Subject: Hydrogen mapping aircraft, 60 a year

We equip survey crews who map pipelines and power lines, and fit our own cameras and ground stations. Battery aircraft bring them home too early, and few sites have a runway. We need a hydrogen-electric fixed-wing mapping drone that takes off and lands vertically and carries a recovery parachute.

It should fly four hours at 80 km/h with a 3 kg payload. Our present camera weighs 0.62 kg, looks straight down and has four M3 threads on 50 × 70 mm. Take-off mass must stay within 30 kg, and the structure must stand 3.8 g. Under the parachute it may sink at no more than 6 m/s.

Our gas supplier exchanges 14 litre, 350 bar cylinders, 208 mm in diameter and 587 mm long, with an M18 × 1.5 neck. Please design around that cylinder. A leak must shut off the gas and must not collect inside. Our chargers and benches are built for 44.4 V and 6 kW, so hover should stay within that.

Span is limited to 4.5 m. Taken apart, the aircraft has to lie on a van floor 2.2 m long and 1.7 m wide, and two people should have it ready in 15 minutes. Crews work in light rain.

We would take 60 aircraft a year at about €40,000 each without camera, of which the bare airframe may cost €6,000. Your shop's trade is sheet work and light machining. It has no laminating room, and tooling for the whole aircraft must stay under €25,000.

**Design reasoning**

**What hover and cruise ask for**

The two halves of the flight need very different power, so I start there. My mass estimate is 34.4 kg with the 0.62 kg camera and 36.8 kg with the full 3 kg payload. That is already over the 30 kg limit, and I come back to it below. I size the loads at 36.8 kg, or 361 N.

At a lift-to-drag ratio of about 13.5, cruise needs 27 N. At 22 m/s that is 594 W of thrust power, or about 1.0 kW from the bus after propeller and motor losses. Hover takes about 6.6 kW. A fuel cell for hover, at the 2 kg/kW of the 1.2 kW unit, would weigh 13 kg. I use the 1.2 kW cell (2.4 kg) for cruise and two 6S 12 Ah packs in series (3.3 kg) for hover. They hold 533 Wh, and two minutes of hover uses 220 Wh. The cell recharges them in cruise through a converter.

The cylinder holds about 0.33 kg of hydrogen. At 33 kWh/kg and 45% efficiency that gives 4.9 kWh. After recharging the packs and feeding about 40 W of electronics, it lasts about four and a half hours.

**Four lifting rotors that stop, one pusher that doesn't**

Tilting rotors would save some motors. But rotors sized for 361 N suit a 27 N cruise badly, and each tilt joint would carry its rotor's full lift. I accept 3.4 kg of lift drives that stand still in cruise.

The rotors sit on two booms, 1,390 mm apart across and 1,180 mm fore and aft. Their 28 inch propellers clear the wing's trailing edge by 32 mm in plan; 30 inch ones would leave 7 mm. Each gives 142 N at its peak, together 1.57 times the full weight. Hover needs up to 3.1 N m a motor against 3.2 N m rated, and peak thrust needs 4.9 against 5.2. Both margins rest on estimates, so a bench run must show thrust and motor heat. The propellers are driven directly, so there is no reducer, and the thrust passes through the motor's two 6901 bearings into a 4.76 mm aluminium plate.

The boom is a 40 × 37 mm tube of 6061. A rotor's 142 N acts 502 mm from the front hanger, which makes 71 N m and about 60 MPa at a 16 mm cable hole.

The pusher sits behind the fuselage, so the camera and pitot tube work in clean air. Cruise takes about 850 W at its shaft, which is its rated 1.5 N m at 5,400 rpm. With no reserve, it needs a four-hour run too. An inverted-V tail joins the booms behind it and needs two moving surfaces, where a stabiliser with two fins would need three.

**A wing that comes apart for the van**

I choose a 4.0 m span with chords from 425 to 240 mm, 1.33 m² in all. At 80 km/h the lift coefficient is 0.9. A one-piece wing won't go into the van, so the outer panels slide off at 745 mm from the centre line. Each rides on a 30 × 26 mm carbon tube, 250 mm deep in the centre spar, with one latch screw.

At 3.8 g each half wing lifts 686 N, centred 0.80 m outboard of the root beam. Ignoring the relief from the wing's own weight, that is 550 N m. The centre spar, a 34 mm tube with 1.9 mm wall, then sees about 390 MPa across the section at its pin holes. 6061 would yield, so this tube is 7075, good for about 500 MPa. But at the holes' edges the notch triples some 270 MPa to 800, so the pins must move to the spar's mid-height. In the outer wing a 3 mm sheet spar of 7075 hands its bending to the joiner through two yokes; 216 N m over the 231 mm between them puts about 930 N on the outer one.

Each surface has a sealed servo, rated 1 N m with a 2 N m peak, with equal arm and horn. Full dynamic pressure on an aileron, 296 Pa × 0.040 m² × 25 mm, asks for 0.3 N m.

**Skins without laminate**

Carbon laminate would be the light answer. The aircraft has sixteen different outer shells, and €25,000 divided by sixteen is about €1,560 a tool. That pays for a forming block, not for a laminating mould, and we have no room to laminate in. So the shells are vacuum-formed ABS, with draft and routed openings.

Frames, ribs and longerons are laser-cut birch plywood of 3, 4 and 6 mm; frames and longerons are slotted so that they place one another. Closed or double-curved pieces such as nose, wing tips, tail roots and ducts are sintered nylon, which needs no tool at 60 a year. Blocks and clamps are sawn or milled aluminium. Carbon appears only in bought parts. These choices serve the price and cost us the mass target.

**Gas, heat and landing**

A 208 mm cylinder inside the fuselage would displace the fuel cell and batteries. I hang it below in two cradles with spring-loaded bands, where crews can exchange it. The lowest band clears the ground by 76 mm.

The legs are two bows of 4.76 mm 7075. At 2.5 g a front foot takes 240 N and, on slippery ground, rises by about 60 mm. That leaves little under the cylinder, and a drop test must prove it.

The fuel cell blows its air and purge gas out through both flanks, ahead of the parachute's bulkhead. A hydrogen sensor sits under the crown, which is vented through the compass antenna's base. The hydrogen hose also crosses the parachute bay, where the closed bulkhead would keep a leak from that sensor. So a second one sits high on the bulkhead's rear face, and its lead passes through a hole that it covers. An alarm from either shuts the solenoid on the cylinder. Pulling the arming plug also drops the contactor and stops all five motors.

**The parachute bay is too small**

The bay between bulkhead and tail frame is 131 mm long, and a 105 mm barrel uses its full height. Its lining holds 0.89 litres. That takes a 1.52 m canopy with its ring and cords. A descent at 6 m/s needs about 3.5 m at 30 kg, so this canopy sinks at about 14 m/s, and 15 m/s at 36.8 kg. A larger canopy needs a longer bay and a new fuselage shape.

The shackles are strong enough. A 6 g opening is 2.17 kN, and four bridles at 45° take 770 N each, on shackles that break at 8 kN. Lugs, boom beams and centre spar still have to be calculated for that load.

**Wiring, assembly and service**

Batteries, fuse and contactor feed a block with one 70 A fuse for each motor, and each lift controller has its own pair of 10 AWG. Servo leads join by plugs that mate as wing and tail slide home.

The floor, frames and longerons are bonded first, then the shells close over them. Legs and cylinder follow from below. Fuel cell, power deck, avionics, camera and batteries go in from above, before the centre wing is bolted on. Booms, outer wings, tail and parachute follow, then the hatch and propellers. Later, batteries and camera come out through the front hatch, and a hand reaches the wing plugs under the antenna cover. The pusher motor leaves rearward with its firewall after four screws.

**Check against the brief**

- Camera: met, on the 50 × 70 mm pattern. 3 kg payload: to be tested, as 3.8 g puts 28 N on each damper.
- Take-off mass, 30 kg: missed, at an estimated 34.4 kg with the camera and 36.8 kg with full payload.
- Four hours at 80 km/h: to be tested; I estimate four and a half.
- 44.4 V: met. 6 kW in hover: about 6.0 kW with the camera alone, too close to call before it is measured; missed at 6.6 kW with full payload.
- 3.8 g: not shown. The centre spar exceeds yield at its pin holes, the outer spar's stress has to be worked out, and the glued joints need a proof load.
- Descent at 6 m/s: missed by more than double. The parachute mustn't be counted on to protect people or the aircraft.
- Cylinder: met for size and neck. Its ground clearance in a 2.5 g landing: to be tested.
- Leaks: venting is to be tested. So is shut-off: there is a sensor on each side of the bulkhead, but the front one's top lies 46 mm below the crown (560 − 514) and the rear one's 18 mm below the cover's crown (539 − 521), and a trial leak must show how soon they alarm.
- Span: met, 4.0 m.
- Van floor: met for the largest piece, which is 1.89 × 1.49 m with the outer wings and tail off and the propellers parked along the booms. Stowing wings and tail round it is to be tested.
- Ready in 15 minutes: to be tested; wings and tail need four screws.
- Light rain: to be tested. The front hatch has a gasket and the motor pods drain, but the motors are open and the parachute cover has no gasket.
- Price, airframe cost and tooling: not costed; parts and tools need quotes before release. Formed skins, laser-cut plywood and bought tubes are the choices that serve them.

**What comes next**

None of these changes is in the model that follows yet. All four hold up its release.

1. Take out 6.8 kg, and whatever items 2 and 3 add, starting with skins, plywood and boom tubes; bought-in carbon has to be priced. At 30 kg, hover takes about 4.9 kW (6.6 × (30/36.8)^1.5).
2. Enlarge the parachute bay for a 3.5 m canopy, about 4.7 litres packed (0.89 × (3.5/1.52)²). Its opening load has to be worked out anew.
3. Make the leg bows taller: 76 − 60 leaves 16 mm under the cylinder, and a stone can fill that. Taller legs bend further, so their thickness has to be worked out too.
4. Move the centre spar's pin holes to mid-height.

design.py (build123d, millimetres) builds the pieces and their assembly, and ends with product, the parts list, where each made piece names the folder of its shop programs. Its other words: bodies: what moves as one, the first standing still; joins: how the copies of a body hold; joints: a tree, each at 0 in the pose drawn; loops: pins that close a linkage; cables: drawn only; order: each copy with the way it comes from, and how far; show: about six seconds of the product at work; yearly: how many are made in a year; spec: the ratings, loads, sizes and flows of such a product; drives: what moves each axis; tools: tool points with their payload; balances: it walks, flies, swims or balances. Part 1 of 5:

FILE: design.py
"""Hydrogen-electric VTOL mapping aircraft under its recovery parachute. X forward, Y to the left wing, Z up."""

import math
from bisect import bisect
from functools import cache
from typing import NamedTuple

from build123d import *


BOND, PLUG_GRIP = 0.15, 0.04  # glue line; a plug's interference in its socket
PLY, FRAME_PLY, THICK_PLY = 3, 4, 6
PLATE = 3.04
CLEAR = {3: 3.4, 4: 4.5, 5: 5.5, 6: 6.6}  # ISO 273 medium
PILOT = {2.2: 1.8, 2.9: 2.3}  # thread-forming screws in nylon
T_NUT_D, SINK_D = 5.6, 6.9  # hole for an M4 T-nut, countersink for ISO 10642 M3
PIN_D, PIN_LENGTH, PIN_HOLE = 3, 8, 3.1  # bonded dowels that place and clock what sits on a tube

# Fuselage. Rows: x, half width, keel, chine, top, fullness below the chine and above it
FUSELAGE = ((-600, 45, 426, 466, 508, 2.1, 2.2), (-560, 53, 412, 465, 513, 2.2, 2.3), (-400, 94, 349, 465, 535, 2.6, 2.5),
            (-200, 140, 305, 472, 541, 3.4, 2.6), (0, 165, 297, 475, 552, 3.5, 2.6), (200, 173, 295, 472, 563, 3.5, 2.6),
            (400, 168, 290, 450, 559, 3.3, 2.6), (550, 152, 290, 426, 543, 2.9, 2.6), (680, 118, 307, 405, 503, 2.6, 2.6),
            (770, 68, 340, 389, 449, 2.4, 2.5), (810, 27, 364, 382, 409, 2.2, 2.3), (822, 7, 374, 380, 387, 2.0, 2.0))
SHELL_WALL, CHINE_CREASE, RIM_DRAFT = 1.5, 0.14, 0.04
SHELL_REAR, SHELL_FRONT, BRIDGE_REAR, SADDLE_GAP, CROWN_EASE = -555, 796, 182, 0.8, 3
PUSHER_X, CAP_LAP, CAP_WALL, STRINGER_Z, STRINGER_W = -590, 30, 2, 464, 16  # the motor's face
FIREWALL_D, FIREWALL_H, FIREWALL_POCKET, CAP_SCREW_AT = 76, 12.7, 66, (43, 7.5)  # the screws' seat: radius, and distance from the motor
HATCH_AT, HATCH_SLOPE, HATCH_LENGTH, HATCH_CORNER = (298, 0, 520), 9, 446, 11
COVER_AT, COVER_SLOPE, COVER_LENGTH = (-197, 0, 525), -4, 270
HATCH_GAP, SILL_WIDTH, GASKET_WIDTH, GASKET_T, GASKET_GAP = 1, 14, 6, 4.5, 3  # latch posts and magnets stop the squeeze at a third
HATCH_WINDOW, COVER_WINDOW = (42, 400), 215
LATCHES, LATCH_POST_D, LATCH_POST_H = ((22, 76), (22, -76)), 10, 36
MAGNET_D, MAGNET_H = 8, 4  # 17 N a pair, against 12 N of suction on a hatch's four
HATCH_MAGNETS, COVER_MAGNETS = ((414, 14), (414, -14), (414, 40), (414, -40)), ((-240, 22), (-240, -22), (-60, 71.5), (-60, -71.5))
VENT_D, VENT_PITCH, VENT_Y, DRILL_REACH = 32, 46, 24, 20  # the inlets pass 40 litres of cooling air a second, at 4 m/s
INLETS = [(326 + k * VENT_PITCH, VENT_Y + row * VENT_PITCH) for row in range(2) for k in range(3)]
TAIL_VENTS = [(-430 - k * VENT_PITCH, VENT_Y) for k in range(2)]  # they air the tail cone
HEAT_SINK_X, HEAT_SINK_HOLE, HEAT_SINK_H, HEAT_SINK_RIM = -378, 56, 19.05, (62, 2.2)  # in the keel, under the pusher's controller; rim: diameter, thickness
FIN_COUNT, FIN_PITCH, FIN_GAP, FIN_H = 6, 8.5, 6.35, 10.5
EXHAUST_AT, EXHAUST, EXHAUST_CORNER = (-155, 429), (42, 58), 9  # in each flank under the wing, ahead of the parachute's bulkhead
HOSE_AT, ALTIMETER_HOLE, GPS_HOLE = (-352, 48), (493, 12, 8), (246, 10, 8)  # x, y, diameter
GROMMET_D, DRIVER_HOLE_D = 16, 9
ARMING_AT, ARMING_D, FINGER_HOLE_D = (700, 34), 16, 24  # under the nose, reached from ahead between the rotors

# Inside the fuselage. Frames: x of the rear face, lower edge of the window
FRAMES = {"Nose": (630, 350), "Bay": (536, 365), "Leg": (279.5, 326), "Main": (127.5, 326), "Wing": (-186.5, 351), "Tail": (-321.5, 400)}
FRAME_TOP, FRAME_WINDOW, TAIL_WINDOW, HALVING_Z = 505, 84, 65, 410
LONGERON_Y, LONGERON_X = 100, (-200, 644)
LONGERON_WINDOWS = ((-55, 425, 100, 120), (65, 425, 90, 120), (218, 364, 90, 50), (410, 365, 210, 56), (585, 428, 64, 44))  # x, z, length, height
FLOOR_Z, FLOOR_HALF, FLOOR_TAB, CHUTE_FLOOR_Z = 326, 83.5, 100, 351
BAR, BAR_BOLT_Y, BAR_SCREW_Y, SPACER_D, SPACER_H = (15, 104, 12), 40, 20, 10, 24
BARS = {"Main": (120, 314), "Wing": (-175, 314)}  # hard points of the cradles: x and underside, by frame
POST, POST_SCREWS, POST_Y = (16, 60), (10, 30), 90.5
POSTS = ((145, 512.5), (-150, 521.5))  # x and top
BATTERY, BATTERY_X, STRAPS_X, STRAP = (190, 76, 64), 438, (385, 490), (20, 1.5)
STACK, STACK_X, FAN_DEPTH, STACK_FEET, FILTER = (130, 160, 160), -42, 25, ((-142, 68), (-142, -68), (33, 68), (33, -68)), (140, 114, 5)
FAN, FAN_Y, FAN_RISE, DUCT, DUCT_GAP, DUCT_TAB, DUCT_SCREWS, PURGE_X = 76, 40, 110, (152, 80), 0.5, (14, 3), ((-100, 69), (-100, -69)), -152
CONVERTER_AT, CONVERTER, GAS_SENSOR_AT, GAS_SENSOR = (230, 432), (88, 64, 24), (16, 36), (22, 18, 10)
BAFFLE_TOP, BAFFLE_WAYS, CHUTE_PLUG, BAY_SENSOR = 525, ((69.5, 387, 20), (-73, 372, 18)), (68, 500, 12), (-62, 512, 5)  # y, z, diameter; the bay's hydrogen sensor covers its lead's hole
DECK_X, DECK_HALF, DECK_T, DECK_BOSS, TRAY_X = (41, 181), 80, 2, 9, (34, 181)
PILLARS, PILLAR_H = ((92, 72), (92, -72), (174, 72), (174, -72)), (55, 35)
BUS_X, BUS, BUS_RISE, BUS_SCREW_Y, M6_NUT = 50, (18, 154), 28, 71, (10, 5.2)
TERMINALS = {"battery": (21, 0), "converter": (-30, 0), "left wing": (57, -90), "right wing": (-57, 90), "pusher": (-6, 180)}  # y on the minus bar, and the way the lug points
TONGUE_T, LUG_OFFSET, LUG_BARREL = 1.5, 12, 18
# Cases with two studs: place, size, reach of the studs and of the screws
CONTACTOR, FUSE, CELL_FUSE, STUD_Z = ((145, 0), (44, 32, 38), 29, 22), ((236, 0), (36, 22, 22), 25, 18), ((236, -50), (26, 20, 22), 20, 17), 16
FUSE_BLOCK_X, FUSE_BLOCK, FUSE_BLOCK_SCREW_Y = 88, (36, 112, 20), 61
BOARD_X, BOARD_T, PLUG_AT, WING_PLUG, BATTERY_PLUG = (84, 182), 1.6, (62, 45), (42, 20), (44, 16)
BOARD_PLUGS = {"camera": (90, -58), "radio": (90, -45), "right servos": (91, -27), "left servos": (91, -6), "gas sensor": (90, 12), "parachute": (90, 26), "valve": (90, 39), "precharge": (90, 53),
               "autopilot": (132, 62), "bay sensor": (120, -74), "battery plus": (175, -50), "battery minus": (175, -45), "arming": (175, 26), "contactor": (175, 44)}
BOARD_CORNER, BOARD_HOLE = 4, 4.3
BOARD_Z = FLOOR_Z + PLY + DECK_T + PILLAR_H[0]
TRAY_Z = BOARD_Z + BOARD_T + PILLAR_H[1]
TAIL_WAY, BATTERY_PLUG_Z, AIRSPEED_Z, DIPOLE_AT = (50, 382, 18), 374, 334, (490, 440)
AUTOPILOT_X, AUTOPILOT_SCREWS = 132, 38
RADIO_AT, RADIO, RECEIVER, RADIO_SCREWS = (400, 442), (93.5, 54.5, 15.5), (72, 46, 14), 28
CAMERA_X, CAMERA, LENS, CAMERA_WINDOW, CAMERA_SCREWS = 585, (74, 100, 43), (58, 48), 64, (50, 70)
RAIL, RAIL_Z, RAIL_SCREWS, RAIL_DAMPERS, DAMPER = (80, 16, 12), 376, 14, 32, (12, 10)

# Parachute unit
CHUTE_X, BARREL_D, BARREL_WALL, BARREL_H, BASE_H, BASE_FLAT, SPIGOT_H = -258, 105, 1, 140, 20, 38, 10
BRACKET_T, BASE_COVER_T, BRACKET_SCREWS, EAR_SCREWS, COVER_SCREWS = 1.9, 1.52, (104, 56), (40, 88), (64, 62)
BARREL_BORE, REGISTER = 102, 11  # the raw tube, and the length that is bored at each end
BARREL_PLAY, BARREL_SCREW_Z = 0.25, BASE_H + 5
PORT_D, PORT_Z, BUTTON_D = 6, 9, 12  # the lead leaves by a flat of the base; the power button is on its round side
LID_RING, LID_RING_Z, LID_RING_SQUEEZE = (100, 2), -3.2, 0.4  # holds the lid with about 50 N
BRIDLE_SLOT, PRY_SLOT = (26, 14), (63, 1.6, 1.5, 6.5)  # the bridles leave side by side under the lid's skirt; saw, width, depth, and distance from the rim
CELL, CELL_PAD_T = (40, 25, 6), 1
BASE_Z = CHUTE_FLOOR_Z + THICK_PLY + BRACKET_T + BASE_COVER_T

# Wing. Stations: y, leading edge, trailing edge
WING_Z, SKIN, EDGE_HALF, EDGE_THINNING = 528, 1, 1.6, 0.7  # blunt trailing edge
ROOT, SEAM, TIP = (175, 230, -195), (745, 153, -203), (1915, -5, -245)
TIP_CAP = ((1945, -13, -246), (1968, -36, -247), (1985, -76, -247), (1995, -128, -248), (2000, -190, -248))
PRINT_WALL, PLUG_LENGTH, END_GAP = 1.5, 12, 0.3
SPAR_AT, SPAR_D, SPAR_WALL = (10, 14.3), 34, 1.9
JOINER = (30, 26, 500)
CENTRE_RIBS, REAR_WEB_X = (260, 420, 560), -168
AILERON_FROM = 1115
OUTER_RIBS, JOINER_RIB, MAIN_WEB = (AILERON_FROM - PLY, 1280, 1440, 1590, 1750), 985, ((751, 74), (1903, -56))
TENON, MORTISE_W = (8.4, 24, 12), 4.5  # of the main spar in the root yoke and rib: length, height, and its middle above the chord
YOKE_REAR, YOKE_LUG, YOKE_TENON, NOSE_STRINGER = -16, 14, (6, 16, 3.9), (5, 4, 0.6)  # tenon: length, height, its mortise; stringer: diameter, distance from the nose, height
WING_COVER_X, WING_COVER, WING_COVER_SCREWS, LEDGE, HAND_HOLE = 12, (224, 148), (204, 128), (10, 6, 5.5), (87, 106)  # ledge: under skin, under cover, thickness; hand hole: x, length
BEAM_T, BEAM_END, BUSH_D, BUSH_H = 12.7, 11, 12, 7
HANGERS_X, HANGER_TOP, HANGER = (88, -134), 526.5, (20, 18, 46)  # length, width of the boss, outside diameter
# Beams: y, then (x, underside, top) at each bolt, then (x, z, diameter) of each lightening hole
BEAMS = {"Root": (POST_Y, ((POSTS[0][0], POSTS[0][1] + BUSH_H, 561), (POSTS[1][0], POSTS[1][1] + BUSH_H, 537)), ((52, 543, 30), (88, 543, 30), (120, 542, 22), (-30, 542, 26), (-78, 539, 18))),
         "Boom": (695, ((HANGERS_X[0], HANGER_TOP, 555.5), (HANGERS_X[1], HANGER_TOP, 542)), ((52, 542, 24), (-22, 542, 18), (-78, 540, 16), (-104, 538, 12)))}
POWER_WAY, SIGNAL_WAY, ANTENNA_WAY = (50, 14, 24), (-78, 12, 12), (-30, 10)  # x, height, diameter
PYLON_WAY, PYLON_PLUG_AT, PYLON_PLUG, BEAM_PIN_ANGLE = (30, 682, 44, 18), (-12, -7, 31.5), (26, 16), 135  # window in the lower skin; the plug's place from the boom's axis
LATCH_AT, LATCH_Y, LATCH_D, LATCH_BLOCK, LATCH_GROOVE = (-43, 13), 728, 8, 18, 5.2
PEG_AT, PEG_D, PEG_LENGTH = (-115, 9), 10, 50  # anti-twist pin
LUG_W, LUG_T, LUG_FOOT, LUG_REACH, LUG_EYE, LUG_SLOPE, LUG_RADIUS = 22, PLATE, 11, 16, 5.5, 45, 3.2  # 770 N each at an opening shock of 6 g
SHACKLE_D, SHACKLE_W, SHACKLE_L, SHACKLE_EYE = 5, 10, 20, 5.6  # wire, inside width and length, thickness of an eye

# Control surfaces: sizes from the hinge line, X forward
AILERON_POSE, AILERON_RANGE, RUDDERVATOR_RANGE = 15, (-28, 22), (-20, 28)
FLAP_CHORD, FLAP_NOSE, FLAP_SHOULDER, FLAP_GAP, SKIN_EDGE, WEB_FACE = 50, (1, 2.5), 4, 3, 2, 2.6
HINGE_D, HINGE_SPREAD, KNUCKLE_R, HINGE_SHANK = 4, (-0.42, 0.12, 0.42), 2.4, 20
LINK, HORN_R, HORN_PEGS, ROD_Y, SERVO_TILT = 90, 22, (-12, -24), 4.5, 1.8
SERVO, SERVO_SCREWS, SERVO_LUG_Y = (36, 30, 15), (59.5, 102.5), -14
HATCHWAY, HATCHWAY_AT, HATCHWAY_SCREWS, LID_T = (70, 62), (81, -15), (61, 50), 2.5
SERVO_RAILS_Z, SERVO_NOSE_W, SERVO_EYE_D, SERVO_PAD = (-5, 2), 16, 21, (7, 32, 19)  # pad: distance of its back from the main spar's middle, width, height

# Booms and rotors. Rows as for the fuselage
BOOM_Y, BOOM_Z, ROTOR_X = BEAMS["Boom"][0], 478, 590
BOOM = ((-825, 19.5, 458.5, 478, 497.5, 2, 2), (-770, 21, 456, 479, 500, 2.1, 2.1), (-700, 28, 453, 483, 505, 2.3, 2.5),
        (-650, 43, 451, 487, 509, 2.7, 3.2), (-590, 52, 450, 488, 511, 3, 3.4), (-540, 43, 450, 486, 511, 2.8, 3.6),
        (-490, 30, 451, 481, 510, 2.5, 3.6), (-420, 26, 452, 478, 505, 2.2, 2.3), (-300, 26, 452, 478, 508, 2.2, 2.3),
        (-190, 27, 451, 478, 529, 2.3, 2.6), (-100, 27, 451, 478, 536, 2.3, 2.6), (110, 27, 451, 478, 535, 2.3, 2.6),
        (230, 26, 452, 478, 509, 2.2, 2.3), (420, 26, 452, 478, 505, 2.2, 2.3), (490, 30, 451, 481, 510, 2.5, 3.6),
        (540, 43, 450, 486, 511, 2.8, 3.6), (590, 52, 451, 488, 511, 3, 3.4), (630, 48, 457, 489, 509, 2.9, 3.4),
        (660, 34, 470, 491, 503, 2.5, 2.6), (676, 17, 483, 492, 499, 2.2, 2.2), (681, 6, 488, 492, 496, 2, 2))
FAIRING_WALL, FAIRING_REAR, FORMER_X, MOTOR_OPENING = 1, -815, 420, (503, 46, 86, 24)  # height, reach outward and inward, ramp
DRAIN_X, DRAIN_Y, DRAIN_D = 555, 10, 6  # in the floor of each motor pod, on both sides of its seam
TUBE_D, TUBE_WALL, TUBE_X = 40, 1.5, (-660, 548)
TUBE_TOP_HOLES, TUBE_SIDE_HOLE = (-45, -104), -555
SEAT, SEAT_X, SEAT_SCREWS = (36, 38, 23), 526, (24, 28)  # length, width and height of its table
MOTOR_PLATE_D, MOTOR_PLATE_T, MOTOR_PCD, PROP_PCD, LEAD_HOLE = 80, 4.76, 35, 23, (26, 12)
MOTOR_Z = BOOM_Z + SEAT[2] + MOTOR_PLATE_T
ESC, ESC_AT, ESC_SCREWS, ESC_STEP = (60, 18, 24), (14, 30), (-24, -4), (22, 14)
MOTOR_D, LIFT_MOTOR_H, PUSHER_MOTOR_H = 88, 33, 44
LIFT_PROP_R, LIFT_PITCH, LIFT_HUB_H, HUB_D = 355.6, 234, 12, 40  # 28 x 9.2 inch
PUSHER_R, PUSHER_PITCH, PUSHER_HUB_H, PUSHER_Z, PUSHER_HAND = 305, 305, 24, 467, -1  # 24 x 12 inch
ROTORS = {"front right": (1, -1, 1, 4), "front left": (1, 1, -1, 7), "rear right": (-1, -1, -1, 9), "rear left": (-1, 1, 1, 77)}  # end, side, hand, parked angle
SLEEVE_X, SLEEVE_SLIT, TAIL_BUSH_L, COLLAR, CLAMP = (-905, -600), (1.6, 45), 60, (41, 24), (43, 25.4, 14, 35, 30)  # clamp: diameter, length, ear width and reach, screw
TAIL_TUBE, TAIL_TUBE_X, SLEEVE_SLOT = (30, 28, 500), -745, 3.2
JACK_FLANGE, JACK_LENGTH = 2, 20

# Tail, along each sloping panel from the boom's axis
TAIL_SLOPE, TAIL_FLAT = 31, 124
TAIL_SPAN = (BOOM_Y - TAIL_FLAT) / math.cos(math.radians(TAIL_SLOPE))
TAIL_Z = BOOM_Z + TAIL_SPAN * math.sin(math.radians(TAIL_SLOPE))
TAIL_ROOT, TAIL_END, RUDDERVATOR_FROM, SOCKET_D = (45, -1107, -1367), (640, -1134, -1394), 66, 36
TAIL_RIBS, TAIL_SPAR, TAIL_SPAR_AT = (RUDDERVATOR_FROM - PLY, 260, 446), (16, 14, 620), (-1195, 24)
TAIL_JOINER, TAIL_SCREW_AT, TAIL_SCREW_SEAT = (20, 100, 6.35), (-1257, -10), 10.5

# Leg bows: x, half the flat top, slope and length of the shoulder, slope of the leg
LEGS = {"Front": (272, 85, 48, 140, 60), "Rear": (-310, 60, 52, 120, 62)}
# Each bow stands on four bolts in two rails, which are mortised through two frames: the rails' y and underside, the spacers' height, the frames
LEG_RAILS = {"Front": (64, 305, 15, ("Leg", "Main")), "Rear": (35, 339, SPACER_H, ("Tail", "Wing"))}
LEG_RAIL, LEG_RAIL_SHIFT, LEG_BOLT_X = (168, 12, 12), 61, 17
LEG_W, LEG_T, LEG_RADIUS = 50, 4.76, 30
TOE, TOE_RADIUS = 50, 14  # long enough to lie across the brake's die
TANK_R, TANK_Z, TANK_X, TANK_DOME, TANK_WALL, NECK_LENGTH = 104, 182, (-186, 168), (105, 122), 6, 24
NECK_X = TANK_X[0] - TANK_DOME[0] - 6
CRADLE, CRADLE_EYE, BAND, PAD_T = (32, 148), (66, 96), (20, 1.6), 1  # the band's eyes: y, and height above the cylinder's axis

# Antennas, altimeter and pitot
BIG_DISC, SMALL_DISC, DISC_H, DISC_WALL = (-12, 140, 598), (235, 88, 582), (20, 12), 3  # x, diameter, top; heights of the antennas themselves; their bases' wall
ALTIMETER_FLANGE, ALTIMETER_SCREWS = 2.5, ((19.5, 0), (-19.5, 0))
ALTIMETER, PITOT_X, PITOT_D, PITOT_Z = (493, 48, 228), (780, 916), 6, 380  # altimeter: x, width, underside

# Canopy. Rows: radius of the gores' crests, height above the hem. A descent at 6 m/s needs 3.5 m across; this one is 1.5 m
CANOPY = ((762, 0), (740, 90), (694, 200), (626, 315), (545, 410), (450, 492), (345, 556), (215, 606), (60, 630))
GORES, SEAM_RATIO, CLOTH, HEM_Z = 22, 0.955, 1.2, 1245
RING_AT, RING_D, RING_H, RING_WEB, RING_POCKET, CANOPY_SWING = (-39, 0, 1262), 96, 7.94, 5, 68, (4.7, 2.2, -46)
LINE_D, LINE_R, BRIDLE_D, BRIDLE_R, CORD_PLAY, RING_WINDOWS = 4, 41, 6, 14, 0.5, (6, 27, 10)


def tan(degrees):
    return math.tan(math.radians(degrees))


def polar(radius, degrees):
    return radius * math.cos(math.radians(degrees)), radius * math.sin(math.radians(degrees))


def between(pairs, at):
    """The value at a place on a list of (place, value) pairs with rising places."""
    k = min(max(bisect([p for p, _ in pairs], at), 1), len(pairs) - 1)
    (a, u), (b, v) = pairs[k - 1], pairs[k]
    return u + (v - u) * (at - a) / (b - a)


def faired(rows, x):
    """The row at x and its slopes, on curves that pass through the rows without overshoot."""
    rates = [[(v - u) / (b[0] - a[0]) for u, v in zip(a, b)] for a, b in zip(rows, rows[1:])]
    slopes = [rates[0], *([2 * p * q / (p + q) if p * q > 0 else 0 for p, q in zip(a, b)] for a, b in zip(rates, rates[1:])), rates[-1]]
    k = min(max(bisect([r[0] for r in rows], x), 1), len(rows) - 1) - 1
    h = rows[k + 1][0] - rows[k][0]
    t = (x - rows[k][0]) / h
    ends = list(zip(rows[k], rows[k + 1], slopes[k], slopes[k + 1]))
    row = [(1 + 2 * t) * (1 - t) ** 2 * a + t * (1 - t) ** 2 * h * p + t * t * (3 - 2 * t) * b + t * t * (t - 1) * h * q for a, b, p, q in ends]
    rate = [6 * t * (1 - t) * (b - a) / h + (1 - t) * (1 - 3 * t) * p + t * (3 * t - 2) * q for a, b, p, q in ends]
    return row, rate


def row_at(rows, x, inset=0.0):
    """A streamlined body's section at x; inset moves it inward."""
    row, rate = faired(rows, x)
    for i, way in ((1, -1), (2, 1), (4, -1)):
        row[i] += way * inset * math.hypot(1, rate[i])
    return row


def quarter(row, upper, t, crease):
    """(y, z) on a section, from the chine (t = 0) to the top or the keel (t = 1)."""
    _, half, keel, chine, top, below, above = row
    high, n = (top - chine, above) if upper else (keel - chine, below)
    c, s = abs(math.cos(t * math.pi / 2)), abs(math.sin(t * math.pi / 2))
    c, s = (v * (c ** n + s ** n) ** (-1 / n) for v in (c, s))
    return c * (half - crease * abs(high) * s), chine + s * (high - math.copysign(RIM_DRAFT * half * c, high))


def flank(row, upper, crease, place):
    """The curve of one quarter; place(y, z) gives its points in space."""
    at = lambda t: Vector(place(*quarter(row, upper, t, crease)))
    ways = [(at(1e-4) - at(0)) * 1e3, (at(1) - at(1 - 1e-4)) * 1e3]
    return Edge.make_spline([at(k / 10) for k in range(11)], ways, parameters=list(range(11)), scale=False)


@cache
def half_body(rows, side, inset=0.0, skirt=0.0, crease=CHINE_CREASE, ends=None, count=44):
    """One side of a streamlined body, smaller by inset; skirt carries it on past the middle plane."""
    first, last = ends or (rows[0][0], rows[-1][0])
    fine = [row_at(rows, first + (last - first) * k / 600) for k in range(601)]
    run = [0.0]
    for a, b in zip(fine, fine[1:]):
        run.append(run[-1] + math.hypot(b[0] - a[0], 2 * (b[1] - a[1])))
    wires = []
    for k in range(count):
        row = row_at(rows, between([(s, r[0]) for s, r in zip(run, fine)], run[-1] * k / (count - 1)), inset)
        curves = [flank(row, upper, crease, lambda y, z: (row[0], side * y, z)) for upper in (True, False)]
        past = [Vector(row[0], -side * skirt, row[4] + RIM_DRAFT * skirt), Vector(row[0], -side * skirt, row[2] - RIM_DRAFT * skirt)]
        back = [curves[0] @ 1, *(past if skirt else []), curves[1] @ 1]
        wires.append(Wire([*curves, *(Edge.make_line(a, b) for a, b in zip(back, back[1:]))]))
    return Solid.make_loft(wires)


def belly(x, y, inset=0.0, upper=False):
    """The height of the fuselage's underside (or top) at x, y."""
    row = row_at(FUSELAGE, x, inset)
    return between([quarter(row, upper, 1 - k / 80, CHINE_CREASE) for k in range(81)], abs(y))


def breadth(x, z, inset=0.0):
    """Half the fuselage's width at x, z."""
    row = row_at(FUSELAGE, x, inset)
    outline = [quarter(row, k > 0, abs(k) / 80, CHINE_CREASE) for k in range(-80, 81)]
    return between([(b, a) for a, b in outline], z)


class Panel(NamedTuple):
    """A flying surface between stations (y, leading edge, trailing edge), with a four-digit NACA section on z = 0."""
    stations: tuple
    thickness: float
    camber: float
    flap_from: float = 0

    def edges(self, y):
        return [between([(s[0], s[i]) for s in self.stations], y) for i in (1, 2)]

    def point(self, y, s, up, inset=0.0):
        """(x, z) on the upper (up = 1) or lower skin, from the nose (s = 0) to the trailing edge (s = 1)."""
        nose, tail = self.edges(y)

        def outside(s):
            u = s * s
            half = 5 * self.thickness * (0.2969 * s - 0.126 * u - 0.3516 * u ** 2 + 0.2843 * u ** 3 - 0.1036 * u ** 4)
            mean = self.camber * ((0.8 * u - u * u) / 0.16 if u < 0.4 else (0.2 + 0.8 * u - u * u) / 0.36)
            return Vector(nose - (nose - tail) * (0.99 * u + 0.01 * s), (nose - tail) * (mean + up * half) + up * EDGE_HALF * u)

        way = (outside(s + 1e-5) - outside(s)).normalized()
        p = outside(s) + Vector(-way.Y, way.X) * up * inset
        return p.X, p.Y if s else 0.0

    def share(self, y, x):
        """The s of point() that lies at x."""
        nose, tail = self.edges(y)
        return (math.sqrt(0.0001 + 3.96 * max(nose - x, 0) / (nose - tail)) - 0.01) / 1.98

    def height(self, y, x, up, inset=0.0):
        s = self.share(y, x)
        return between([self.point(y, s + d, up, inset) for d in (0.02, 0, -0.02)], x)

    def curve(self, y, up, inset, place, front=None, back=None):
        """The skin's line from x = front (or the nose) to x = back (or the trailing edge)."""
        a = 0 if front is None else self.share(y, front)
        b = self.share(y, self.edges(y)[1] + EDGE_THINNING * inset + 0.3 if back is None else back)
        steps = [(k / 16) ** (1.4 if front is None else 1) for k in range(17)]
        points = [self.point(y, a + (b - a) * t, up, inset) for t in steps]
        for k, x in ((0, front), (-1, back)):
            if x is not None:
                points[k] = (x, self.height(y, x, up, inset))
        return Edge.make_spline([Vector(place(*p)) for p in points], parameters=steps)

    def outline(self, y, inset=0.0, place=lambda x, z: (x, z), front=None, back=None):
        """The whole section as a closed wire."""
        top, bottom = (self.curve(y, up, inset, place, front, back) for up in (1, -1))
        return Wire([top, bottom, *(Edge.make_line(top @ t, bottom @ t) for t in ((1,) if front is None else (0, 1)))])

    def solid(self, ys, side, inset=0.0, **limits):
        return Solid.make_loft([self.outline(y, inset, lambda x, z: (x, side * y, z), **limits) for y in ys], ruled=True)

    def half(self, ys, side, up, inset=0.0, skirt=0.0):
        """What lies above (or below) the chord plane, smaller by inset; skirt carries it on past that plane."""
        wires = []
        for y in ys:
            line = self.curve(y, up, inset, lambda x, z: (x, side * y, z))
            nose, tail = line @ 0, Vector(self.edges(y)[1] + EDGE_THINNING * inset, side * y, 0)
            lean, drop = Vector(0.1 * skirt, 0, 0), Vector(0, 0, -up * skirt)
            back = [line @ 1, *([tail + drop - lean, nose + drop + lean] if skirt else [tail]), nose]
            wires.append(Wire([line, *(Edge.make_line(a, b) for a, b in zip(back, back[1:]))]))
        return Solid.make_loft(wires, ruled=True)

    @property
    def ends(self):
        return self.stations[0][0], self.stations[-1][0]

    @property
    def sweep(self):
        return math.degrees(math.atan2(self.stations[0][2] - self.stations[-1][2], self.ends[1] - self.ends[0]))

    @property
    def flap_middle(self):
        return (self.flap_from + self.ends[1]) / 2

    @property
    def flap_length(self):
        return self.ends[1] - self.flap_from - 2 * FLAP_GAP

    def hinge_x(self, y, ahead=0.0):
        return self.edges(y)[1] + FLAP_CHORD + ahead

    @property
    def hinge_z(self):
        return sum(self.height(self.flap_middle, self.hinge_x(self.flap_middle), up) for up in (1, -1)) / 2

    @property
    def droop(self):
        return -math.degrees(math.atan2(self.hinge_z, FLAP_CHORD))

    @property
    def flap_half(self):
        """Half the control surface's thickness at its shoulder."""
        x = self.hinge_x(self.flap_middle, -FLAP_SHOULDER)
        return round(self.height(self.flap_middle, x, 1) - self.height(self.flap_middle, x, -1)) / 2

    def hinge(self, side):
        """The control surface's frame: Y along the hinge line, at mid-span."""
        return Pos(self.hinge_x(self.flap_middle), side * self.flap_middle, self.hinge_z) * Rot(0, 0, side * self.sweep)


flip = lambda station: (-station[0], *station[1:])
CENTRE = Panel((flip(SEAM), flip(ROOT), ROOT, SEAM), 0.12, 0.04)
OUTER = Panel((SEAM, TIP), 0.12, 0.04, AILERON_FROM)
CAP = Panel((TIP, *TIP_CAP), 0.12, 0.04)
TAIL = Panel((TAIL_ROOT, TAIL_END), 0.10, 0, RUDDERVATOR_FROM)

WING = Pos(0, 0, WING_Z)
HATCH = Pos(HATCH_AT) * Rot(0, HATCH_SLOPE, 0)
COVER = Pos(COVER_AT) * Rot(0, COVER_SLOPE, 0)
ACROSS = Rot(90, 0, 0)  # stands a flat piece up in the XZ plane
SERVO_PLANE = Rot(0, SERVO_TILT, 0)
PUSHER = Pos(PUSHER_X, 0, PUSHER_Z) * Rot(0, -90, 0)
SWING = Pos(RING_AT) * Rot(0, CANOPY_SWING[1], 0) * Rot(CANOPY_SWING[0], 0, 0) * Rot(0, 0, CANOPY_SWING[2])


def tail_place(side):
    """A tail panel's frame: side = 1 is the left one, whose span runs along its -Y."""
    return Pos(0, side * BOOM_Y, BOOM_Z) * Rot(-side * TAIL_SLOPE, 0, 0)


def spot(place, *point):
    return tuple((place * Pos(*point)).position)


def way(place, *vector):
    return tuple((place * Pos(*vector)).position - place.position)


def corners(length, width):
    return [(a * length / 2, b * width / 2) for a in (1, -1) for b in (1, -1)]


def circle_of(diameter, count=4, start=45):
    return [polar(diameter / 2, start + 360 * k / count) for k in range(count)]


def block(xs, ys, zs):
    xs, ys, zs = sorted(xs), sorted(ys), sorted(zs)
    return Solid.make_box(xs[1] - xs[0], ys[1] - ys[0], zs[1] - zs[0], Plane((xs[0], ys[0], zs[0])))


def pin(a, b, d):
    return Solid.make_cylinder(d / 2, (Vector(b) - Vector(a)).length, Plane(a, z_dir=Vector(b) - Vector(a)))


def knot(at, d):
    return Pos(at) * Solid.make_sphere(d / 2)


def polygon(points):
    return Face(Wire.make_polygon([Vector(*p) for p in points]))


def prism(face, vector, place=Pos()):
    return place * Solid.extrude(face, vector)


def turned(profile):
    """The solid of revolution about Z of a list of (radius, z)."""
    return Solid.revolve(polygon([(r, 0, z) for r, z in profile]), 360, Axis.Z)


def tapped(d, start, end, male=False):
    return {"male": male, "d": d, "pitch": {3: 0.5, 4: 0.7, 5: 0.8, 6: 1, 10: 1.5}[d], "from": list(start), "to": list(end)}


def blade(stations, pitch, hand, z):
    """One propeller blade along +X through (radius, chord, thickness, sweep); hand = 1 turns anticlockwise and pushes toward +Z."""
    wires = []
    for k in range(25):
        r, chord, thick, sweep = faired(stations, stations[0][0] + (stations[-1][0] - stations[0][0]) * k / 24)[0]
        twist = math.degrees(math.atan(pitch / (2 * math.pi * r))) * math.tanh((r / 80) ** 1.5)
        frame = Pos(r, hand * sweep, z) * Rot(hand * twist, 0, 0)
        line = lambda up: [spot(frame, 0, hand * chord * (0.4 - s * s), thick * (up * (1.25 * s * (1 - s * s) + 0.04 * s) + s * s * (1 - s * s))) for s in (0, 0.15, 0.35, 0.6, 0.8, 1)]
        top, bottom = (Edge.make_spline([Vector(p) for p in line(up)], parameters=[0, 0.15, 0.35, 0.6, 0.8, 1]) for up in (1, -1))
        wires.append(Wire([top, bottom, Edge.make_line(top @ 1, bottom @ 1)]))
    return Solid.make_loft(wires)


LIFT_BLADE = ((10, 24, 6, 2), (30, 28, 6.5, 2), (55, 48, 7, 0), (85, 64, 6.5, -2), (125, 66, 6, -2), (180, 58, 5, -1), (240, 48, 4, 0), (300, 37, 3.2, 0), (LIFT_PROP_R - 0.6, 26, 2.5, 0))
PUSHER_BLADE = ((12, 30, 14, 3), (35, 33, 14, 2), (65, 42, 12, 0), (110, 50, 9, 0), (160, 50, 7, 0), (210, 44, 5.5, 0), (255, 34, 4, 0), (285, 24, 3, 0), (PUSHER_R - 0.2, 12, 2, 0))


# ---------------------------------------------------------------- Fuselage skins

def hatch_outline(length, gap):
    """Side view of a hatch or of its opening, in the hatch's frame; length is negative for one that runs aft from the wing."""
    with BuildSketch() as outline:
        with Locations((length / 2, gap + 50)):
            Rectangle(abs(length) - 2 * gap, 100)
        fillet([v for v in outline.vertices().group_by(Axis.Y)[0] if length > 0 or v.X < length / 2], HATCH_CORNER - gap)
    return outline.face()


def fuselage_openings():
    """Side views (x, z) of the front hatch's opening, of the wing's saddle with the rear cover's opening, and of the exhaust."""
    flat = lambda x, z: (x, WING_Z + z)
    over, under = (CENTRE.curve(0, up, -SADDLE_GAP, flat, ROOT[1] - 7, back) for up, back in ((1, BRIDGE_REAR), (-1, ROOT[2] + 4)))
    nose = Edge.make_three_point_arc(over @ 0, flat(ROOT[1] + 1.5 * SADDLE_GAP, 0), under @ 0)
    aft = Pos(COVER_AT[0], COVER_AT[2]) * Rot(0, 0, -COVER_SLOPE)
    corner = [spot(aft, *p) for p in ((HATCH_CORNER - COVER_LENGTH, 0, 0), (-COVER_LENGTH, HATCH_CORNER, 0), (-COVER_LENGTH, 100, 0))]
    bow = spot(aft, HATCH_CORNER - COVER_LENGTH - polar(HATCH_CORNER, 45)[0], HATCH_CORNER - polar(HATCH_CORNER, 45)[1], 0)
    back = [corner[1], corner[2], (BRIDGE_REAR, corner[2][1]), over @ 1]
    saddle = Wire([over, nose, under, Edge.make_line(under @ 1, corner[0]), Edge.make_three_point_arc(corner[0], bow, corner[1]), *(Edge.make_line(a, b) for a, b in zip(back, back[1:]))])
    hatch = Pos(HATCH_AT[0], HATCH_AT[2]) * Rot(0, 0, -HATCH_SLOPE) * hatch_outline(HATCH_LENGTH, 0)
    hatch_rear = HATCH_AT[0] + (belly(HATCH_AT[0], 0, upper=True) - CROWN_EASE - HATCH_AT[2]) * tan(HATCH_SLOPE)
    return eased(hatch, hatch_rear, -1), eased(Face(saddle), BRIDGE_REAR, 1), exhaust_outline()


def exhaust_outline(grow=0.0):
    with BuildSketch() as outline:
        with Locations(EXHAUST_AT):
            RectangleRounded(EXHAUST[0] + 2 * grow, EXHAUST[1] + 2 * grow, EXHAUST_CORNER + grow)
    return outline.face()


def eased(opening, x, toward):
    """Bevels an opening's edge where it crosses the fuselage's crown at x, so that the cutter reaches it."""
    z = belly(x, 0, upper=True) - CROWN_EASE
    bevel = polygon([(x - 5 * toward, z - 5), (x + 15 * toward, z + 15), (x - 5 * toward, z + 15)][::toward])
    return (Sketch() + opening + (bevel if bevel.normal_at().dot(opening.normal_at()) > 0 else -bevel)).face()


def through_y(face, reach=250):
    return prism(face, (0, 0, 2 * reach), Pos(0, reach, 0) * ACROSS)


def antenna_screws(d):
    """Each is reached through a hole in the skin under it."""
    return [(0, d / 4), (0, -d / 4)]


def hose_gate():
    """Where the hydrogen hose enters the belly; Z points out of the skin."""
    x, y = HOSE_AT
    return Plane((x, y, belly(x, y)), z_dir=(belly(x + 1, y) - belly(x - 1, y), belly(x, y + 1) - belly(x, y - 1), -2)).location


def heat_sink_place():
    """The heat sink's inner face; X runs aft along the keel, and Z points out of the skin."""
    rise = (belly(HEAT_SINK_X - 1, 0) - belly(HEAT_SINK_X + 1, 0)) / 2
    return Plane((HEAT_SINK_X, 0, belly(HEAT_SINK_X, 0)), x_dir=(-1, 0, rise), z_dir=(-rise, 0, -1)).location * Pos(0, 0, FIN_H - HEAT_SINK_H)


def leg_bolts(name):
    return [(LEGS[name][0] + x, y) for x, y in corners(2 * LEG_BOLT_X, 2 * LEG_RAILS[name][0])]


def shell_holes(side):
    """(place on the skin, way in, diameter) of each drilled hole."""
    spacers = [*((x, BAR_BOLT_Y) for x, _ in BARS.values()), *((x, y) for name in LEGS for x, y in leg_bolts(name) if y > 0)]
    below = [*((x, y, SPACER_D + 2) for x, y in spacers), *((x, y, VENT_D) for x, y in INLETS + TAIL_VENTS), (CAMERA_X, 0, CAMERA_WINDOW)]
    below += [ALTIMETER_HOLE, (*ARMING_AT, ARMING_D)] if side > 0 else []
    holes = [((x, side * y, belly(x, y)), (0, 0, 1), d) for x, y, d in below]
    above = [(SMALL_DISC[0], antenna_screws(SMALL_DISC[1])[0][1], DRIVER_HOLE_D), *[GPS_HOLE] * (side > 0)]  # these vent the crown too
    holes += [((x, side * y, belly(x, y, upper=True)), (0, 0, -1), d) for x, y, d in above]
    holes.append((spot(heat_sink_place(), 0, 0, HEAT_SINK_H - FIN_H), way(heat_sink_place(), 0, 0, -1), HEAT_SINK_HOLE))
    if side > 0:
        holes.append((spot(hose_gate(), 0, 0, 0), way(hose_gate(), 0, 0, -1), GROMMET_D))
        holes.append(((CHUTE_X, breadth(CHUTE_X, BASE_Z + PORT_Z), BASE_Z + PORT_Z), (0, -1, 0), FINGER_HOLE_D))
    return holes


@cache
def fuselage_skin(side):
    return (half_body(FUSELAGE, side) & block((SHELL_REAR, SHELL_FRONT), (side * BOND / 2, side * 250), (0, 700))) - half_body(FUSELAGE, side, SHELL_WALL, 5)


def make_fuselage_shell(side):
    with BuildPart() as shell:
        add(fuselage_skin(side))
        for opening in fuselage_openings():
            add(through_y(opening), mode=Mode.SUBTRACT)
        add([pin(Vector(at) - Vector(along) * DRILL_REACH, Vector(at) + Vector(along) * DRILL_REACH, d) for at, along, d in shell_holes(side)], mode=Mode.SUBTRACT)
    return shell.part


def deck_body(place, length, inset=0.0, below=0.0):
    """The fuselage above a hatch's plane, in that hatch's frame, lofted across both sides; below carries it on downward."""
    wires = []
    for k in range(15):
        x = math.copysign(1, length) * ((abs(length) + 16) * k / 14 - 8)
        top = between([(spot(place, x, 0, z)[2] - belly(spot(place, x, 0, z)[0], 0, inset, True), z) for z in range(0, 80, 4)], 0)
        low = -3
        at = lambda z: breadth(*spot(place, x, 0, z)[::2], inset)
        half = [(at(z), z) for z in (low + (top - low) * (1 - (1 - t / 7) ** 2) for t in range(7))]
        line = [Vector(x, y, z) for y, z in half] + [Vector(x, 0, top - 0.2)] + [Vector(x, -y, z) for y, z in half[::-1]]
        arch = Edge.make_spline(line, parameters=list(range(15)))
        back = [line[-1], *(Vector(x, s * (half[0][0] + 0.3 * below), low - below) for s in (-1, 1) if below), line[0]]
        wires.append(Wire([arch, *(Edge.make_line(a, b) for a, b in zip(back, back[1:]))]))
    return Solid.make_loft(wires)


def make_hatch(place, length, latches=()):
    with BuildPart() as hatch:
        add(deck_body(place, length))
        add(through_y(hatch_outline(length, HATCH_GAP)), mode=Mode.INTERSECT)
        add(deck_body(place, length, SHELL_WALL, 4), mode=Mode.SUBTRACT)
        for x, y in latches:
            add(pin((x, y, 0), (x, y, 80), LATCH_POST_D + 0.5), mode=Mode.SUBTRACT)
    return hatch.part


def deck_plan(place, x0, x1, z, margin=0.0):
    """The fuselage's inside in plan, at height z above a hatch's plane, narrower by margin."""
    xs = [x0 + (x1 - x0) * (1 - (1 - k / 12) ** 1.5) for k in range(13)]
    half = [breadth(*spot(place, x, 0, z)[::2], SHELL_WALL + BOND) - margin for x in xs]
    left, right = (Edge.make_spline([Vector(x, side * y) for x, y in zip(xs, half)]) for side in (1, -1))
    return Face(Wire([left, right, Edge.make_line(left @ 0, right @ 0), Edge.make_line(left @ 1, right @ 1)]))


def make_hatch_rim(fixed):
    """The sill in the fuselage (fixed), or the frame in the front hatch that lies on it."""
    with BuildPart() as rim:
        with BuildSketch():
            add(deck_plan(HATCH, -10, HATCH_LENGTH + 10, 0, -BOND / 2) if fixed else deck_plan(HATCH, 12, HATCH_LENGTH - 21, GASKET_GAP + PLY, BOND / 3))
            add(deck_plan(HATCH, *HATCH_WINDOW, 0, SILL_WIDTH), mode=Mode.SUBTRACT)
            with Locations(*LATCHES):
                Circle((T_NUT_D if fixed else LATCH_POST_D + 2 * BOND) / 2, mode=Mode.SUBTRACT)
            with Locations(*HATCH_MAGNETS):
                Circle(MAGNET_D / 2 + BOND, mode=Mode.SUBTRACT)
        extrude(amount=PLY)
    return rim.part


def make_hatch_gasket():
    with BuildPart() as gasket:
        with BuildSketch():
            add(deck_plan(HATCH, HATCH_WINDOW[0] - GASKET_WIDTH, HATCH_WINDOW[1] + GASKET_WIDTH, 0, SILL_WIDTH - GASKET_WIDTH))
            add(deck_plan(HATCH, *HATCH_WINDOW, 0, SILL_WIDTH), mode=Mode.SUBTRACT)
        extrude(amount=GASKET_T)
    return gasket.part


def make_cover_rim(fixed):
    """The horseshoe sill of the parachute bay (fixed), or the frame in the cover that lies on it."""
    with BuildPart() as rim:
        with BuildSketch():
            add(deck_plan(COVER, -6, -COVER_LENGTH - 8, 0, -BOND / 2) if fixed else deck_plan(COVER, -6, 16 - COVER_LENGTH, HATCH_GAP + PLY))
            add(deck_plan(COVER, 0, -COVER_WINDOW, 0, SILL_WIDTH + 8), mode=Mode.SUBTRACT)
            with Locations(*COVER_MAGNETS):
                Circle(MAGNET_D / 2 + BOND, mode=Mode.SUBTRACT)
        extrude(amount=PLY)
    return rim.part


def section(rows, x0, x1, wall, crease=CHINE_CREASE):
    """The largest outline (y, z) that fits inside a streamlined skin from x0 to x1."""
    a, b = (row_at(rows, x, wall + BOND) for x in (x0, x1))
    row = [x0, min(a[1], b[1]), max(a[2], b[2]), (a[3] + b[3]) / 2, min(a[4], b[4]), min(a[5], b[5]), min(a[6], b[6])]
    return Face(Wire([flank(row, upper, crease, lambda y, z: (side * y, z)) for side in (1, -1) for upper in (True, False)]))


def make_nose_cone():
    tip, plug = FUSELAGE[-1][0], SHELL_FRONT - 8
    with BuildPart() as cone:
        add([half_body(FUSELAGE, side, ends=(SHELL_FRONT + BOND, tip), count=8) for side in (1, -1)])
        add([half_body(FUSELAGE, side, SHELL_WALL + 2 * BOND, ends=(plug, SHELL_FRONT - 1.5), count=3) for side in (1, -1)])
        add(prism(section(FUSELAGE, SHELL_FRONT - 1, SHELL_FRONT, SHELL_WALL + BOND), (0, 0, 4), Plane.YZ.offset(SHELL_FRONT - 3).location))
        add(Plane.YZ * Pos(0, PITOT_Z) * turned([(7, plug - 1), (20, plug - 1), (17, SHELL_FRONT), (7, SHELL_FRONT + 13)]), mode=Mode.SUBTRACT)
        add(pin((plug - 1, 0, PITOT_Z), (tip + 1, 0, PITOT_Z), PITOT_D + 2 * BOND), mode=Mode.SUBTRACT)
    return cone.part


def cap_screws():
    """Seats of the four screws that hold the firewall in the tail cap, about the pusher's axis; Z points outward."""
    radius, distance = CAP_SCREW_AT
    return [Plane((x, y, -distance), z_dir=(x, y, 0)).location for x, y in circle_of(2 * radius)]


def make_tail_cap():
    """Ends the fuselage, with a shoulder on the skins and a seat for the firewall."""
    lap, floor, spigot = SHELL_REAR + CAP_LAP, PUSHER_X + FIREWALL_H, SHELL_WALL + 2 * BOND
    with BuildPart() as cap:
        add([half_body(FUSELAGE, side, ends=(PUSHER_X, SHELL_REAR - BOND), count=5) for side in (1, -1)])
        add([half_body(FUSELAGE, side, spigot, ends=(SHELL_REAR - 2, lap), count=5) for side in (1, -1)])
        add([half_body(FUSELAGE, side, spigot + CAP_WALL, ends=(floor + 3, lap + 1), count=6) for side in (1, -1)], mode=Mode.SUBTRACT)
        bore = FIREWALL_D / 2 + BOND
        add(PUSHER * turned([(0, 1), (bore + 1.5, 1), (bore, -0.5), (bore, -FIREWALL_H), (FIREWALL_POCKET / 2, -FIREWALL_H), (FIREWALL_POCKET / 2, -FIREWALL_H - 4), (0, -FIREWALL_H - 4)]), mode=Mode.SUBTRACT)
        add([PUSHER * seat * turned([(0, -8), (CLEAR[4] / 2, -8), (CLEAR[4] / 2, 0), (4.5, 0), (4.5, 12), (0, 12)]) for seat in cap_screws()], mode=Mode.SUBTRACT)
        add(block((SHELL_REAR + 3, lap + 1), (-100, 100), (STRINGER_Z - BOND, STRINGER_Z + FRAME_PLY + BOND)), mode=Mode.SUBTRACT)
    return cap.part


# ---------------------------------------------------------------- Fuselage structure

def sill_underside(x, at=HATCH_AT, slope=HATCH_SLOPE):
    return at[2] - (x - at[0]) * tan(slope) - PLY / math.cos(math.radians(slope))


def stringer_edge(x):
    return min(breadth(x, STRINGER_Z + z, SHELL_WALL + BOND) for z in (0, FRAME_PLY))


def make_tail_stringer():
    """Lies along the chine, and ties the tail cap to the tail and wing frames."""
    x0, x1 = SHELL_REAR + 3 + BOND, FRAMES["Wing"][0]
    xs = [x0 + (x1 - x0) * k / 16 for k in range(17)]
    outer, inner = (Edge.make_spline([Vector(x, stringer_edge(x) - width) for x in xs]) for width in (0, STRINGER_W))
    with BuildPart() as stringer:
        with BuildSketch():
            add(Face(Wire([outer, inner, Edge.make_line(outer @ 0, inner @ 0), Edge.make_line(outer @ 1, inner @ 1)])))
        extrude(amount=FRAME_PLY, dir=(0, 0, 1))
    return stringer.part

def make_frame(name):
    x, sill = FRAMES[name]
    tops = {"Wing": BAFFLE_TOP, "Tail": sill_underside(x, COVER_AT, COVER_SLOPE)}  # the tail frame carries the cover's sill
    top = tops.get(name, min(FRAME_TOP, sill_underside(x + FRAME_PLY) - BOND))
    with BuildPart() as frame:
        with BuildSketch():
            add(section(FUSELAGE, x, x + FRAME_PLY, SHELL_WALL))
            add(polygon([(-200, top), (200, top), (200, 600), (-200, 600)]), mode=Mode.SUBTRACT)
            if name == "Wing":  # a closed bulkhead between the fuel cell and the parachute
                with Locations((0, sill + THICK_PLY / 2 + BOND)):
                    Rectangle(2 * FRAME_WINDOW, THICK_PLY + 2 * BOND, mode=Mode.SUBTRACT)
                for y, z, d in (*BAFFLE_WAYS, BAY_SENSOR, (*CHUTE_PLUG[:2], CHUTE_PLUG[2] + 2 * BOND)):
                    with Locations((y, z)):
                        Circle(d / 2, mode=Mode.SUBTRACT)
            else:
                with Locations((0, sill + 150)):
                    RectangleRounded(2 * (TAIL_WINDOW if name == "Tail" else FRAME_WINDOW), 300, 0.5 if sill == FLOOR_Z else 25, mode=Mode.SUBTRACT)
            if LONGERON_X[0] < x:
                with Locations(*[(side * LONGERON_Y, HALVING_Z + 100) for side in (1, -1)]):
                    Rectangle(PLY + 2 * BOND, 200, mode=Mode.SUBTRACT)
            if name in ("Leg", "Main"):
                with Locations(*[(side * (LONGERON_Y + 31), 440) for side in (1, -1)]):
                    SlotOverall(100, 34, rotation=90, mode=Mode.SUBTRACT)
            if name in BARS:
                with Locations(*[(side * BAR_SCREW_Y, BARS[name][1] + BAR[2] / 2) for side in (1, -1)]):
                    Circle(CLEAR[4] / 2, mode=Mode.SUBTRACT)
            for y, z, _, frames in LEG_RAILS.values():
                if name in frames:
                    with Locations(*[(side * y, z + LEG_RAIL[2] / 2) for side in (1, -1)]):
                        Rectangle(LEG_RAIL[1] + 2 * BOND, LEG_RAIL[2] + 2 * BOND, mode=Mode.SUBTRACT)
            if name == "Bay":
                with Locations((0, FLOOR_Z + PLY / 2)):
                    Rectangle(FLOOR_TAB + 2 * BOND, PLY + 2 * BOND, mode=Mode.SUBTRACT)
            if name == "Tail":
                with Locations(*[(side * TAIL_WAY[0], TAIL_WAY[1]) for side in (1, -1)]):
                    Circle(TAIL_WAY[2] / 2, mode=Mode.SUBTRACT)
                with Locations(*[(side * (stringer_edge(x) - STRINGER_W - 2 * BOND + 20), STRINGER_Z + FRAME_PLY / 2) for side in (1, -1)]):
                    Rectangle(40, FRAME_PLY + 2 * BOND, mode=Mode.SUBTRACT)
        extrude(amount=FRAME_PLY)
    return frame.part


POST_SCREW_SPOTS = [(x, top - POST[1] + z) for x, top in POSTS for z in POST_SCREWS]
RAIL_SCREW_SPOTS = [(CAMERA_X + s * RAIL_SCREWS, RAIL_Z + RAIL[2] / 2) for s in (1, -1)]
RADIO_SCREW_SPOTS = [(RADIO_AT[0] + s * RADIO_SCREWS, RADIO_AT[1]) for s in (1, -1)]
CONVERTER_SCREW_SPOTS = [(CONVERTER_AT[0] + s * RADIO_SCREWS, CONVERTER_AT[1]) for s in (1, -1)]
FUSE_SCREW_SPOTS = [(x, y + s * reach) for (x, y), _, _, reach in (FUSE, CELL_FUSE) for s in (1, -1)]


def make_longeron():
    x0, x1 = LONGERON_X
    keel = [Vector(x, belly(x, LONGERON_Y + PLY / 2, SHELL_WALL + BOND)) for x in (x0 + (x1 - x0) * k / 24 for k in range(25))]
    knee = HATCH_AT[0] + (sill_underside(HATCH_AT[0]) - FRAME_TOP) / tan(HATCH_SLOPE)
    top = [keel[-1], (x1, sill_underside(x1)), (knee, FRAME_TOP), (x0, FRAME_TOP), keel[0]]
    with BuildPart() as longeron:
        with BuildSketch():
            add(Face(Wire([Edge.make_spline(keel), *(Edge.make_line(a, b) for a, b in zip(top, top[1:]))])))
            with Locations(*[(x + FRAME_PLY / 2, HALVING_Z - 100) for x, _ in FRAMES.values() if x > x0]):
                Rectangle(FRAME_PLY + 2 * BOND, 200, mode=Mode.SUBTRACT)
            for x, z, length, height in LONGERON_WINDOWS:
                with Locations((x, z)):
                    RectangleRounded(length, height, 15, mode=Mode.SUBTRACT)
            add(exhaust_outline(PRINT_WALL + BOND), mode=Mode.SUBTRACT)
            for spots, d in ((POST_SCREW_SPOTS + RAIL_SCREW_SPOTS, 4), (RADIO_SCREW_SPOTS + CONVERTER_SCREW_SPOTS, 3)):
                with Locations(*spots):
                    Circle(CLEAR[d] / 2, mode=Mode.SUBTRACT)
        extrude(amount=PLY)
    return longeron.part


def make_floor():
    x0, x1 = FRAMES["Wing"][0] + FRAME_PLY, FRAMES["Bay"][0]
    with BuildPart() as floor:
        with BuildSketch():
            add(polygon([(x0, -74), (x0 + 40, -FLOOR_HALF), (x1, -FLOOR_HALF), (x1, FLOOR_HALF), (x0 + 40, FLOOR_HALF), (x0, 74)]))
            with Locations((x1, 0)):
                Rectangle(2 * FRAME_PLY, FLOOR_TAB)
            with Locations(*[(x, side * (BATTERY[1] + 10)) for x in STRAPS_X for side in (1, -1)]):
                Rectangle(STRAP[0] + 2, 20, mode=Mode.SUBTRACT)
            for x, y, length, width in ((STACK_X - 10, 0, 120, 120), (228, 52, 76, 40), (314, 0, 44, 130)):
                with Locations((x, y)):
                    RectangleRounded(length, width, 15, mode=Mode.SUBTRACT)
            with Locations(*STACK_FEET, *PILLARS, *FUSE_SCREW_SPOTS):
                Circle(T_NUT_D / 2, mode=Mode.SUBTRACT)
        extrude(amount=PLY)
    return floor.part


def make_chute_floor():
    """Bears the ejector's recoil of about 800 N."""
    x0, x1 = FRAMES["Tail"][0] + FRAME_PLY - CHUTE_X, FRAMES["Wing"][0] + FRAME_PLY - CHUTE_X
    with BuildPart() as floor:
        with BuildSketch():
            add(polygon([(x0, -67), (x1, -FLOOR_HALF), (x1, FLOOR_HALF), (x0, 67)]))
            Circle(20, mode=Mode.SUBTRACT)
            with Locations(*corners(*EAR_SCREWS[::-1])):
                Circle(3.5, mode=Mode.SUBTRACT)
            with Locations(*corners(*BRACKET_SCREWS[::-1])):
                Circle(T_NUT_D / 2, mode=Mode.SUBTRACT)
        extrude(amount=THICK_PLY)
    return floor.part


def make_fan_duct():
    """Above the floor's top; turns the fuel cell's exhaust to both sides, and hangs on the stack by two tabs."""
    back, front = FRAMES["Wing"][0] + FRAME_PLY + DUCT_GAP, STACK_X - STACK[0] / 2 - FAN_DEPTH - DUCT_GAP
    width, thick = DUCT_TAB
    with BuildPart() as duct:
        with BuildSketch(Plane.YZ.offset(back)):
            with Locations((0, FAN_RISE)):
                RectangleRounded(DUCT[0] + 2 * PRINT_WALL, DUCT[1] + 2 * PRINT_WALL, 3)
        extrude(amount=front - back)
        with BuildSketch(Plane.YZ.offset(back + PRINT_WALL)):
            with Locations((0, FAN_RISE)):
                RectangleRounded(*DUCT, 3 - PRINT_WALL)
        extrude(amount=front - back, mode=Mode.SUBTRACT)
        add(Pos(0, 0, -FLOOR_Z - PLY) * through_y(exhaust_outline(-PRINT_WALL / 3)), mode=Mode.SUBTRACT)
        add(pin((PURGE_X, 0, FAN_RISE), (PURGE_X, 0, STACK[2]), 4.5), mode=Mode.SUBTRACT)
        for x, y in DUCT_SCREWS:
            ys, top = (y - width / 2, y + width / 2), STACK[2] + thick
            add([block((front - 2 * thick, front), ys, (FAN_RISE + DUCT[1] / 2 + 1, top)), block((front - thick, x + width / 2), ys, (STACK[2], top))])
            add(pin((x, y, STACK[2]), (x, y, top), CLEAR[3]), mode=Mode.SUBTRACT)
    return duct.part


def make_exhaust_stub(side):
    """From the fan duct through the longeron to the skin, with two vanes that keep fingers out."""
    x, z = EXHAUST_AT
    with BuildPart() as stub:
        with BuildSketch(Plane.XZ.offset(-side * (DUCT[0] / 2 + PRINT_WALL + DUCT_GAP))):
            add(exhaust_outline(PRINT_WALL))
            add(exhaust_outline(), mode=Mode.SUBTRACT)
        extrude(amount=80, dir=(0, side, 0))
        add([block((x + s * EXHAUST[0] / 6 - 0.6, x + s * EXHAUST[0] / 6 + 0.6), (side * 120, side * 155), (z - EXHAUST[1] / 2 - 1, z + EXHAUST[1] / 2 + 1)) for s in (1, -1)])
        add(half_body(FUSELAGE, side, SHELL_WALL + BOND, ends=(x - 40, x + 40), count=5), mode=Mode.INTERSECT)
    return stub.part


def drilled_bar(size, holes):
    """A sawn bar, standing on z = 0, with holes (mouth, way in, diameter, depth)."""
    with BuildPart() as bar:
        Box(*size, align=(Align.CENTER, Align.CENTER, Align.MIN))
        add([pin(at, Vector(at) + Vector(along) * depth, d) for at, along, d, depth in holes], mode=Mode.SUBTRACT)
    return bar.part


BAR_HOLES = [*(((0, s * BAR_BOLT_Y, 0), (0, 0, 1), 5, BAR[2]) for s in (1, -1)), *(((BAR[0] / 2, s * BAR_SCREW_Y, BAR[2] / 2), (-1, 0, 0), 4, BAR[0]) for s in (1, -1))]
POST_HOLES = [((0, 0, POST[1]), (0, 0, -1), 6, 18), *(((0, POST[0] / 2, z), (0, -1, 0), 4, POST[0]) for z in POST_SCREWS)]
RAIL_HOLES = [*(((s * RAIL_DAMPERS, 0, RAIL[2]), (0, 0, -1), 4, RAIL[2]) for s in (1, -1)), *(((s * RAIL_SCREWS, RAIL[1] / 2, RAIL[2] / 2), (0, -1, 0), 4, RAIL[1]) for s in (1, -1))]
LEG_RAIL_HOLES = [((LEG_RAIL_SHIFT + s * LEG_BOLT_X, 0, 0), (0, 0, 1), 5, LEG_RAIL[2]) for s in (1, -1)]


def make_hard_point():
    return drilled_bar(BAR, BAR_HOLES)


def make_leg_rail():
    return drilled_bar(LEG_RAIL, LEG_RAIL_HOLES)


def make_wing_post():
    with BuildPart() as post:
        add(drilled_bar((POST[0], POST[0], POST[1]), POST_HOLES))
        add(blind_end(POST[1] - POST_HOLES[0][3], 5), mode=Mode.SUBTRACT)
    return post.part


def blind_end(z, d, depth=4):
    """A drilled hole with its point, from z downward: what a tap drill leaves under a blind thread."""
    return turned([(0, z), (d / 2, z), (d / 2, z - depth), (0, z - depth - d / 2 / tan(59))])


def make_payload_rail():
    return drilled_bar(RAIL, RAIL_HOLES)


def make_spacer(outside, bore, height):
    with BuildPart() as spacer:
        with BuildSketch(Plane.XZ):
            with Locations((bore / 2, 0)):
                Rectangle((outside - bore) / 2, height, align=Align.MIN)
        revolve(axis=Axis.Z)
        chamfer(spacer.edges().filter_by(GeomType.CIRCLE).group_by(SortBy.RADIUS)[-1].sort_by(Axis.Z)[-1], 0.5)
    return spacer.part


FIREWALL_HOLES = [((x, y, CAP_SCREW_AT[1]), (-2 * x / FIREWALL_D, -2 * y / FIREWALL_D, 0), 4, (FIREWALL_D - FIREWALL_POCKET) / 2) for x, y in circle_of(FIREWALL_D)]
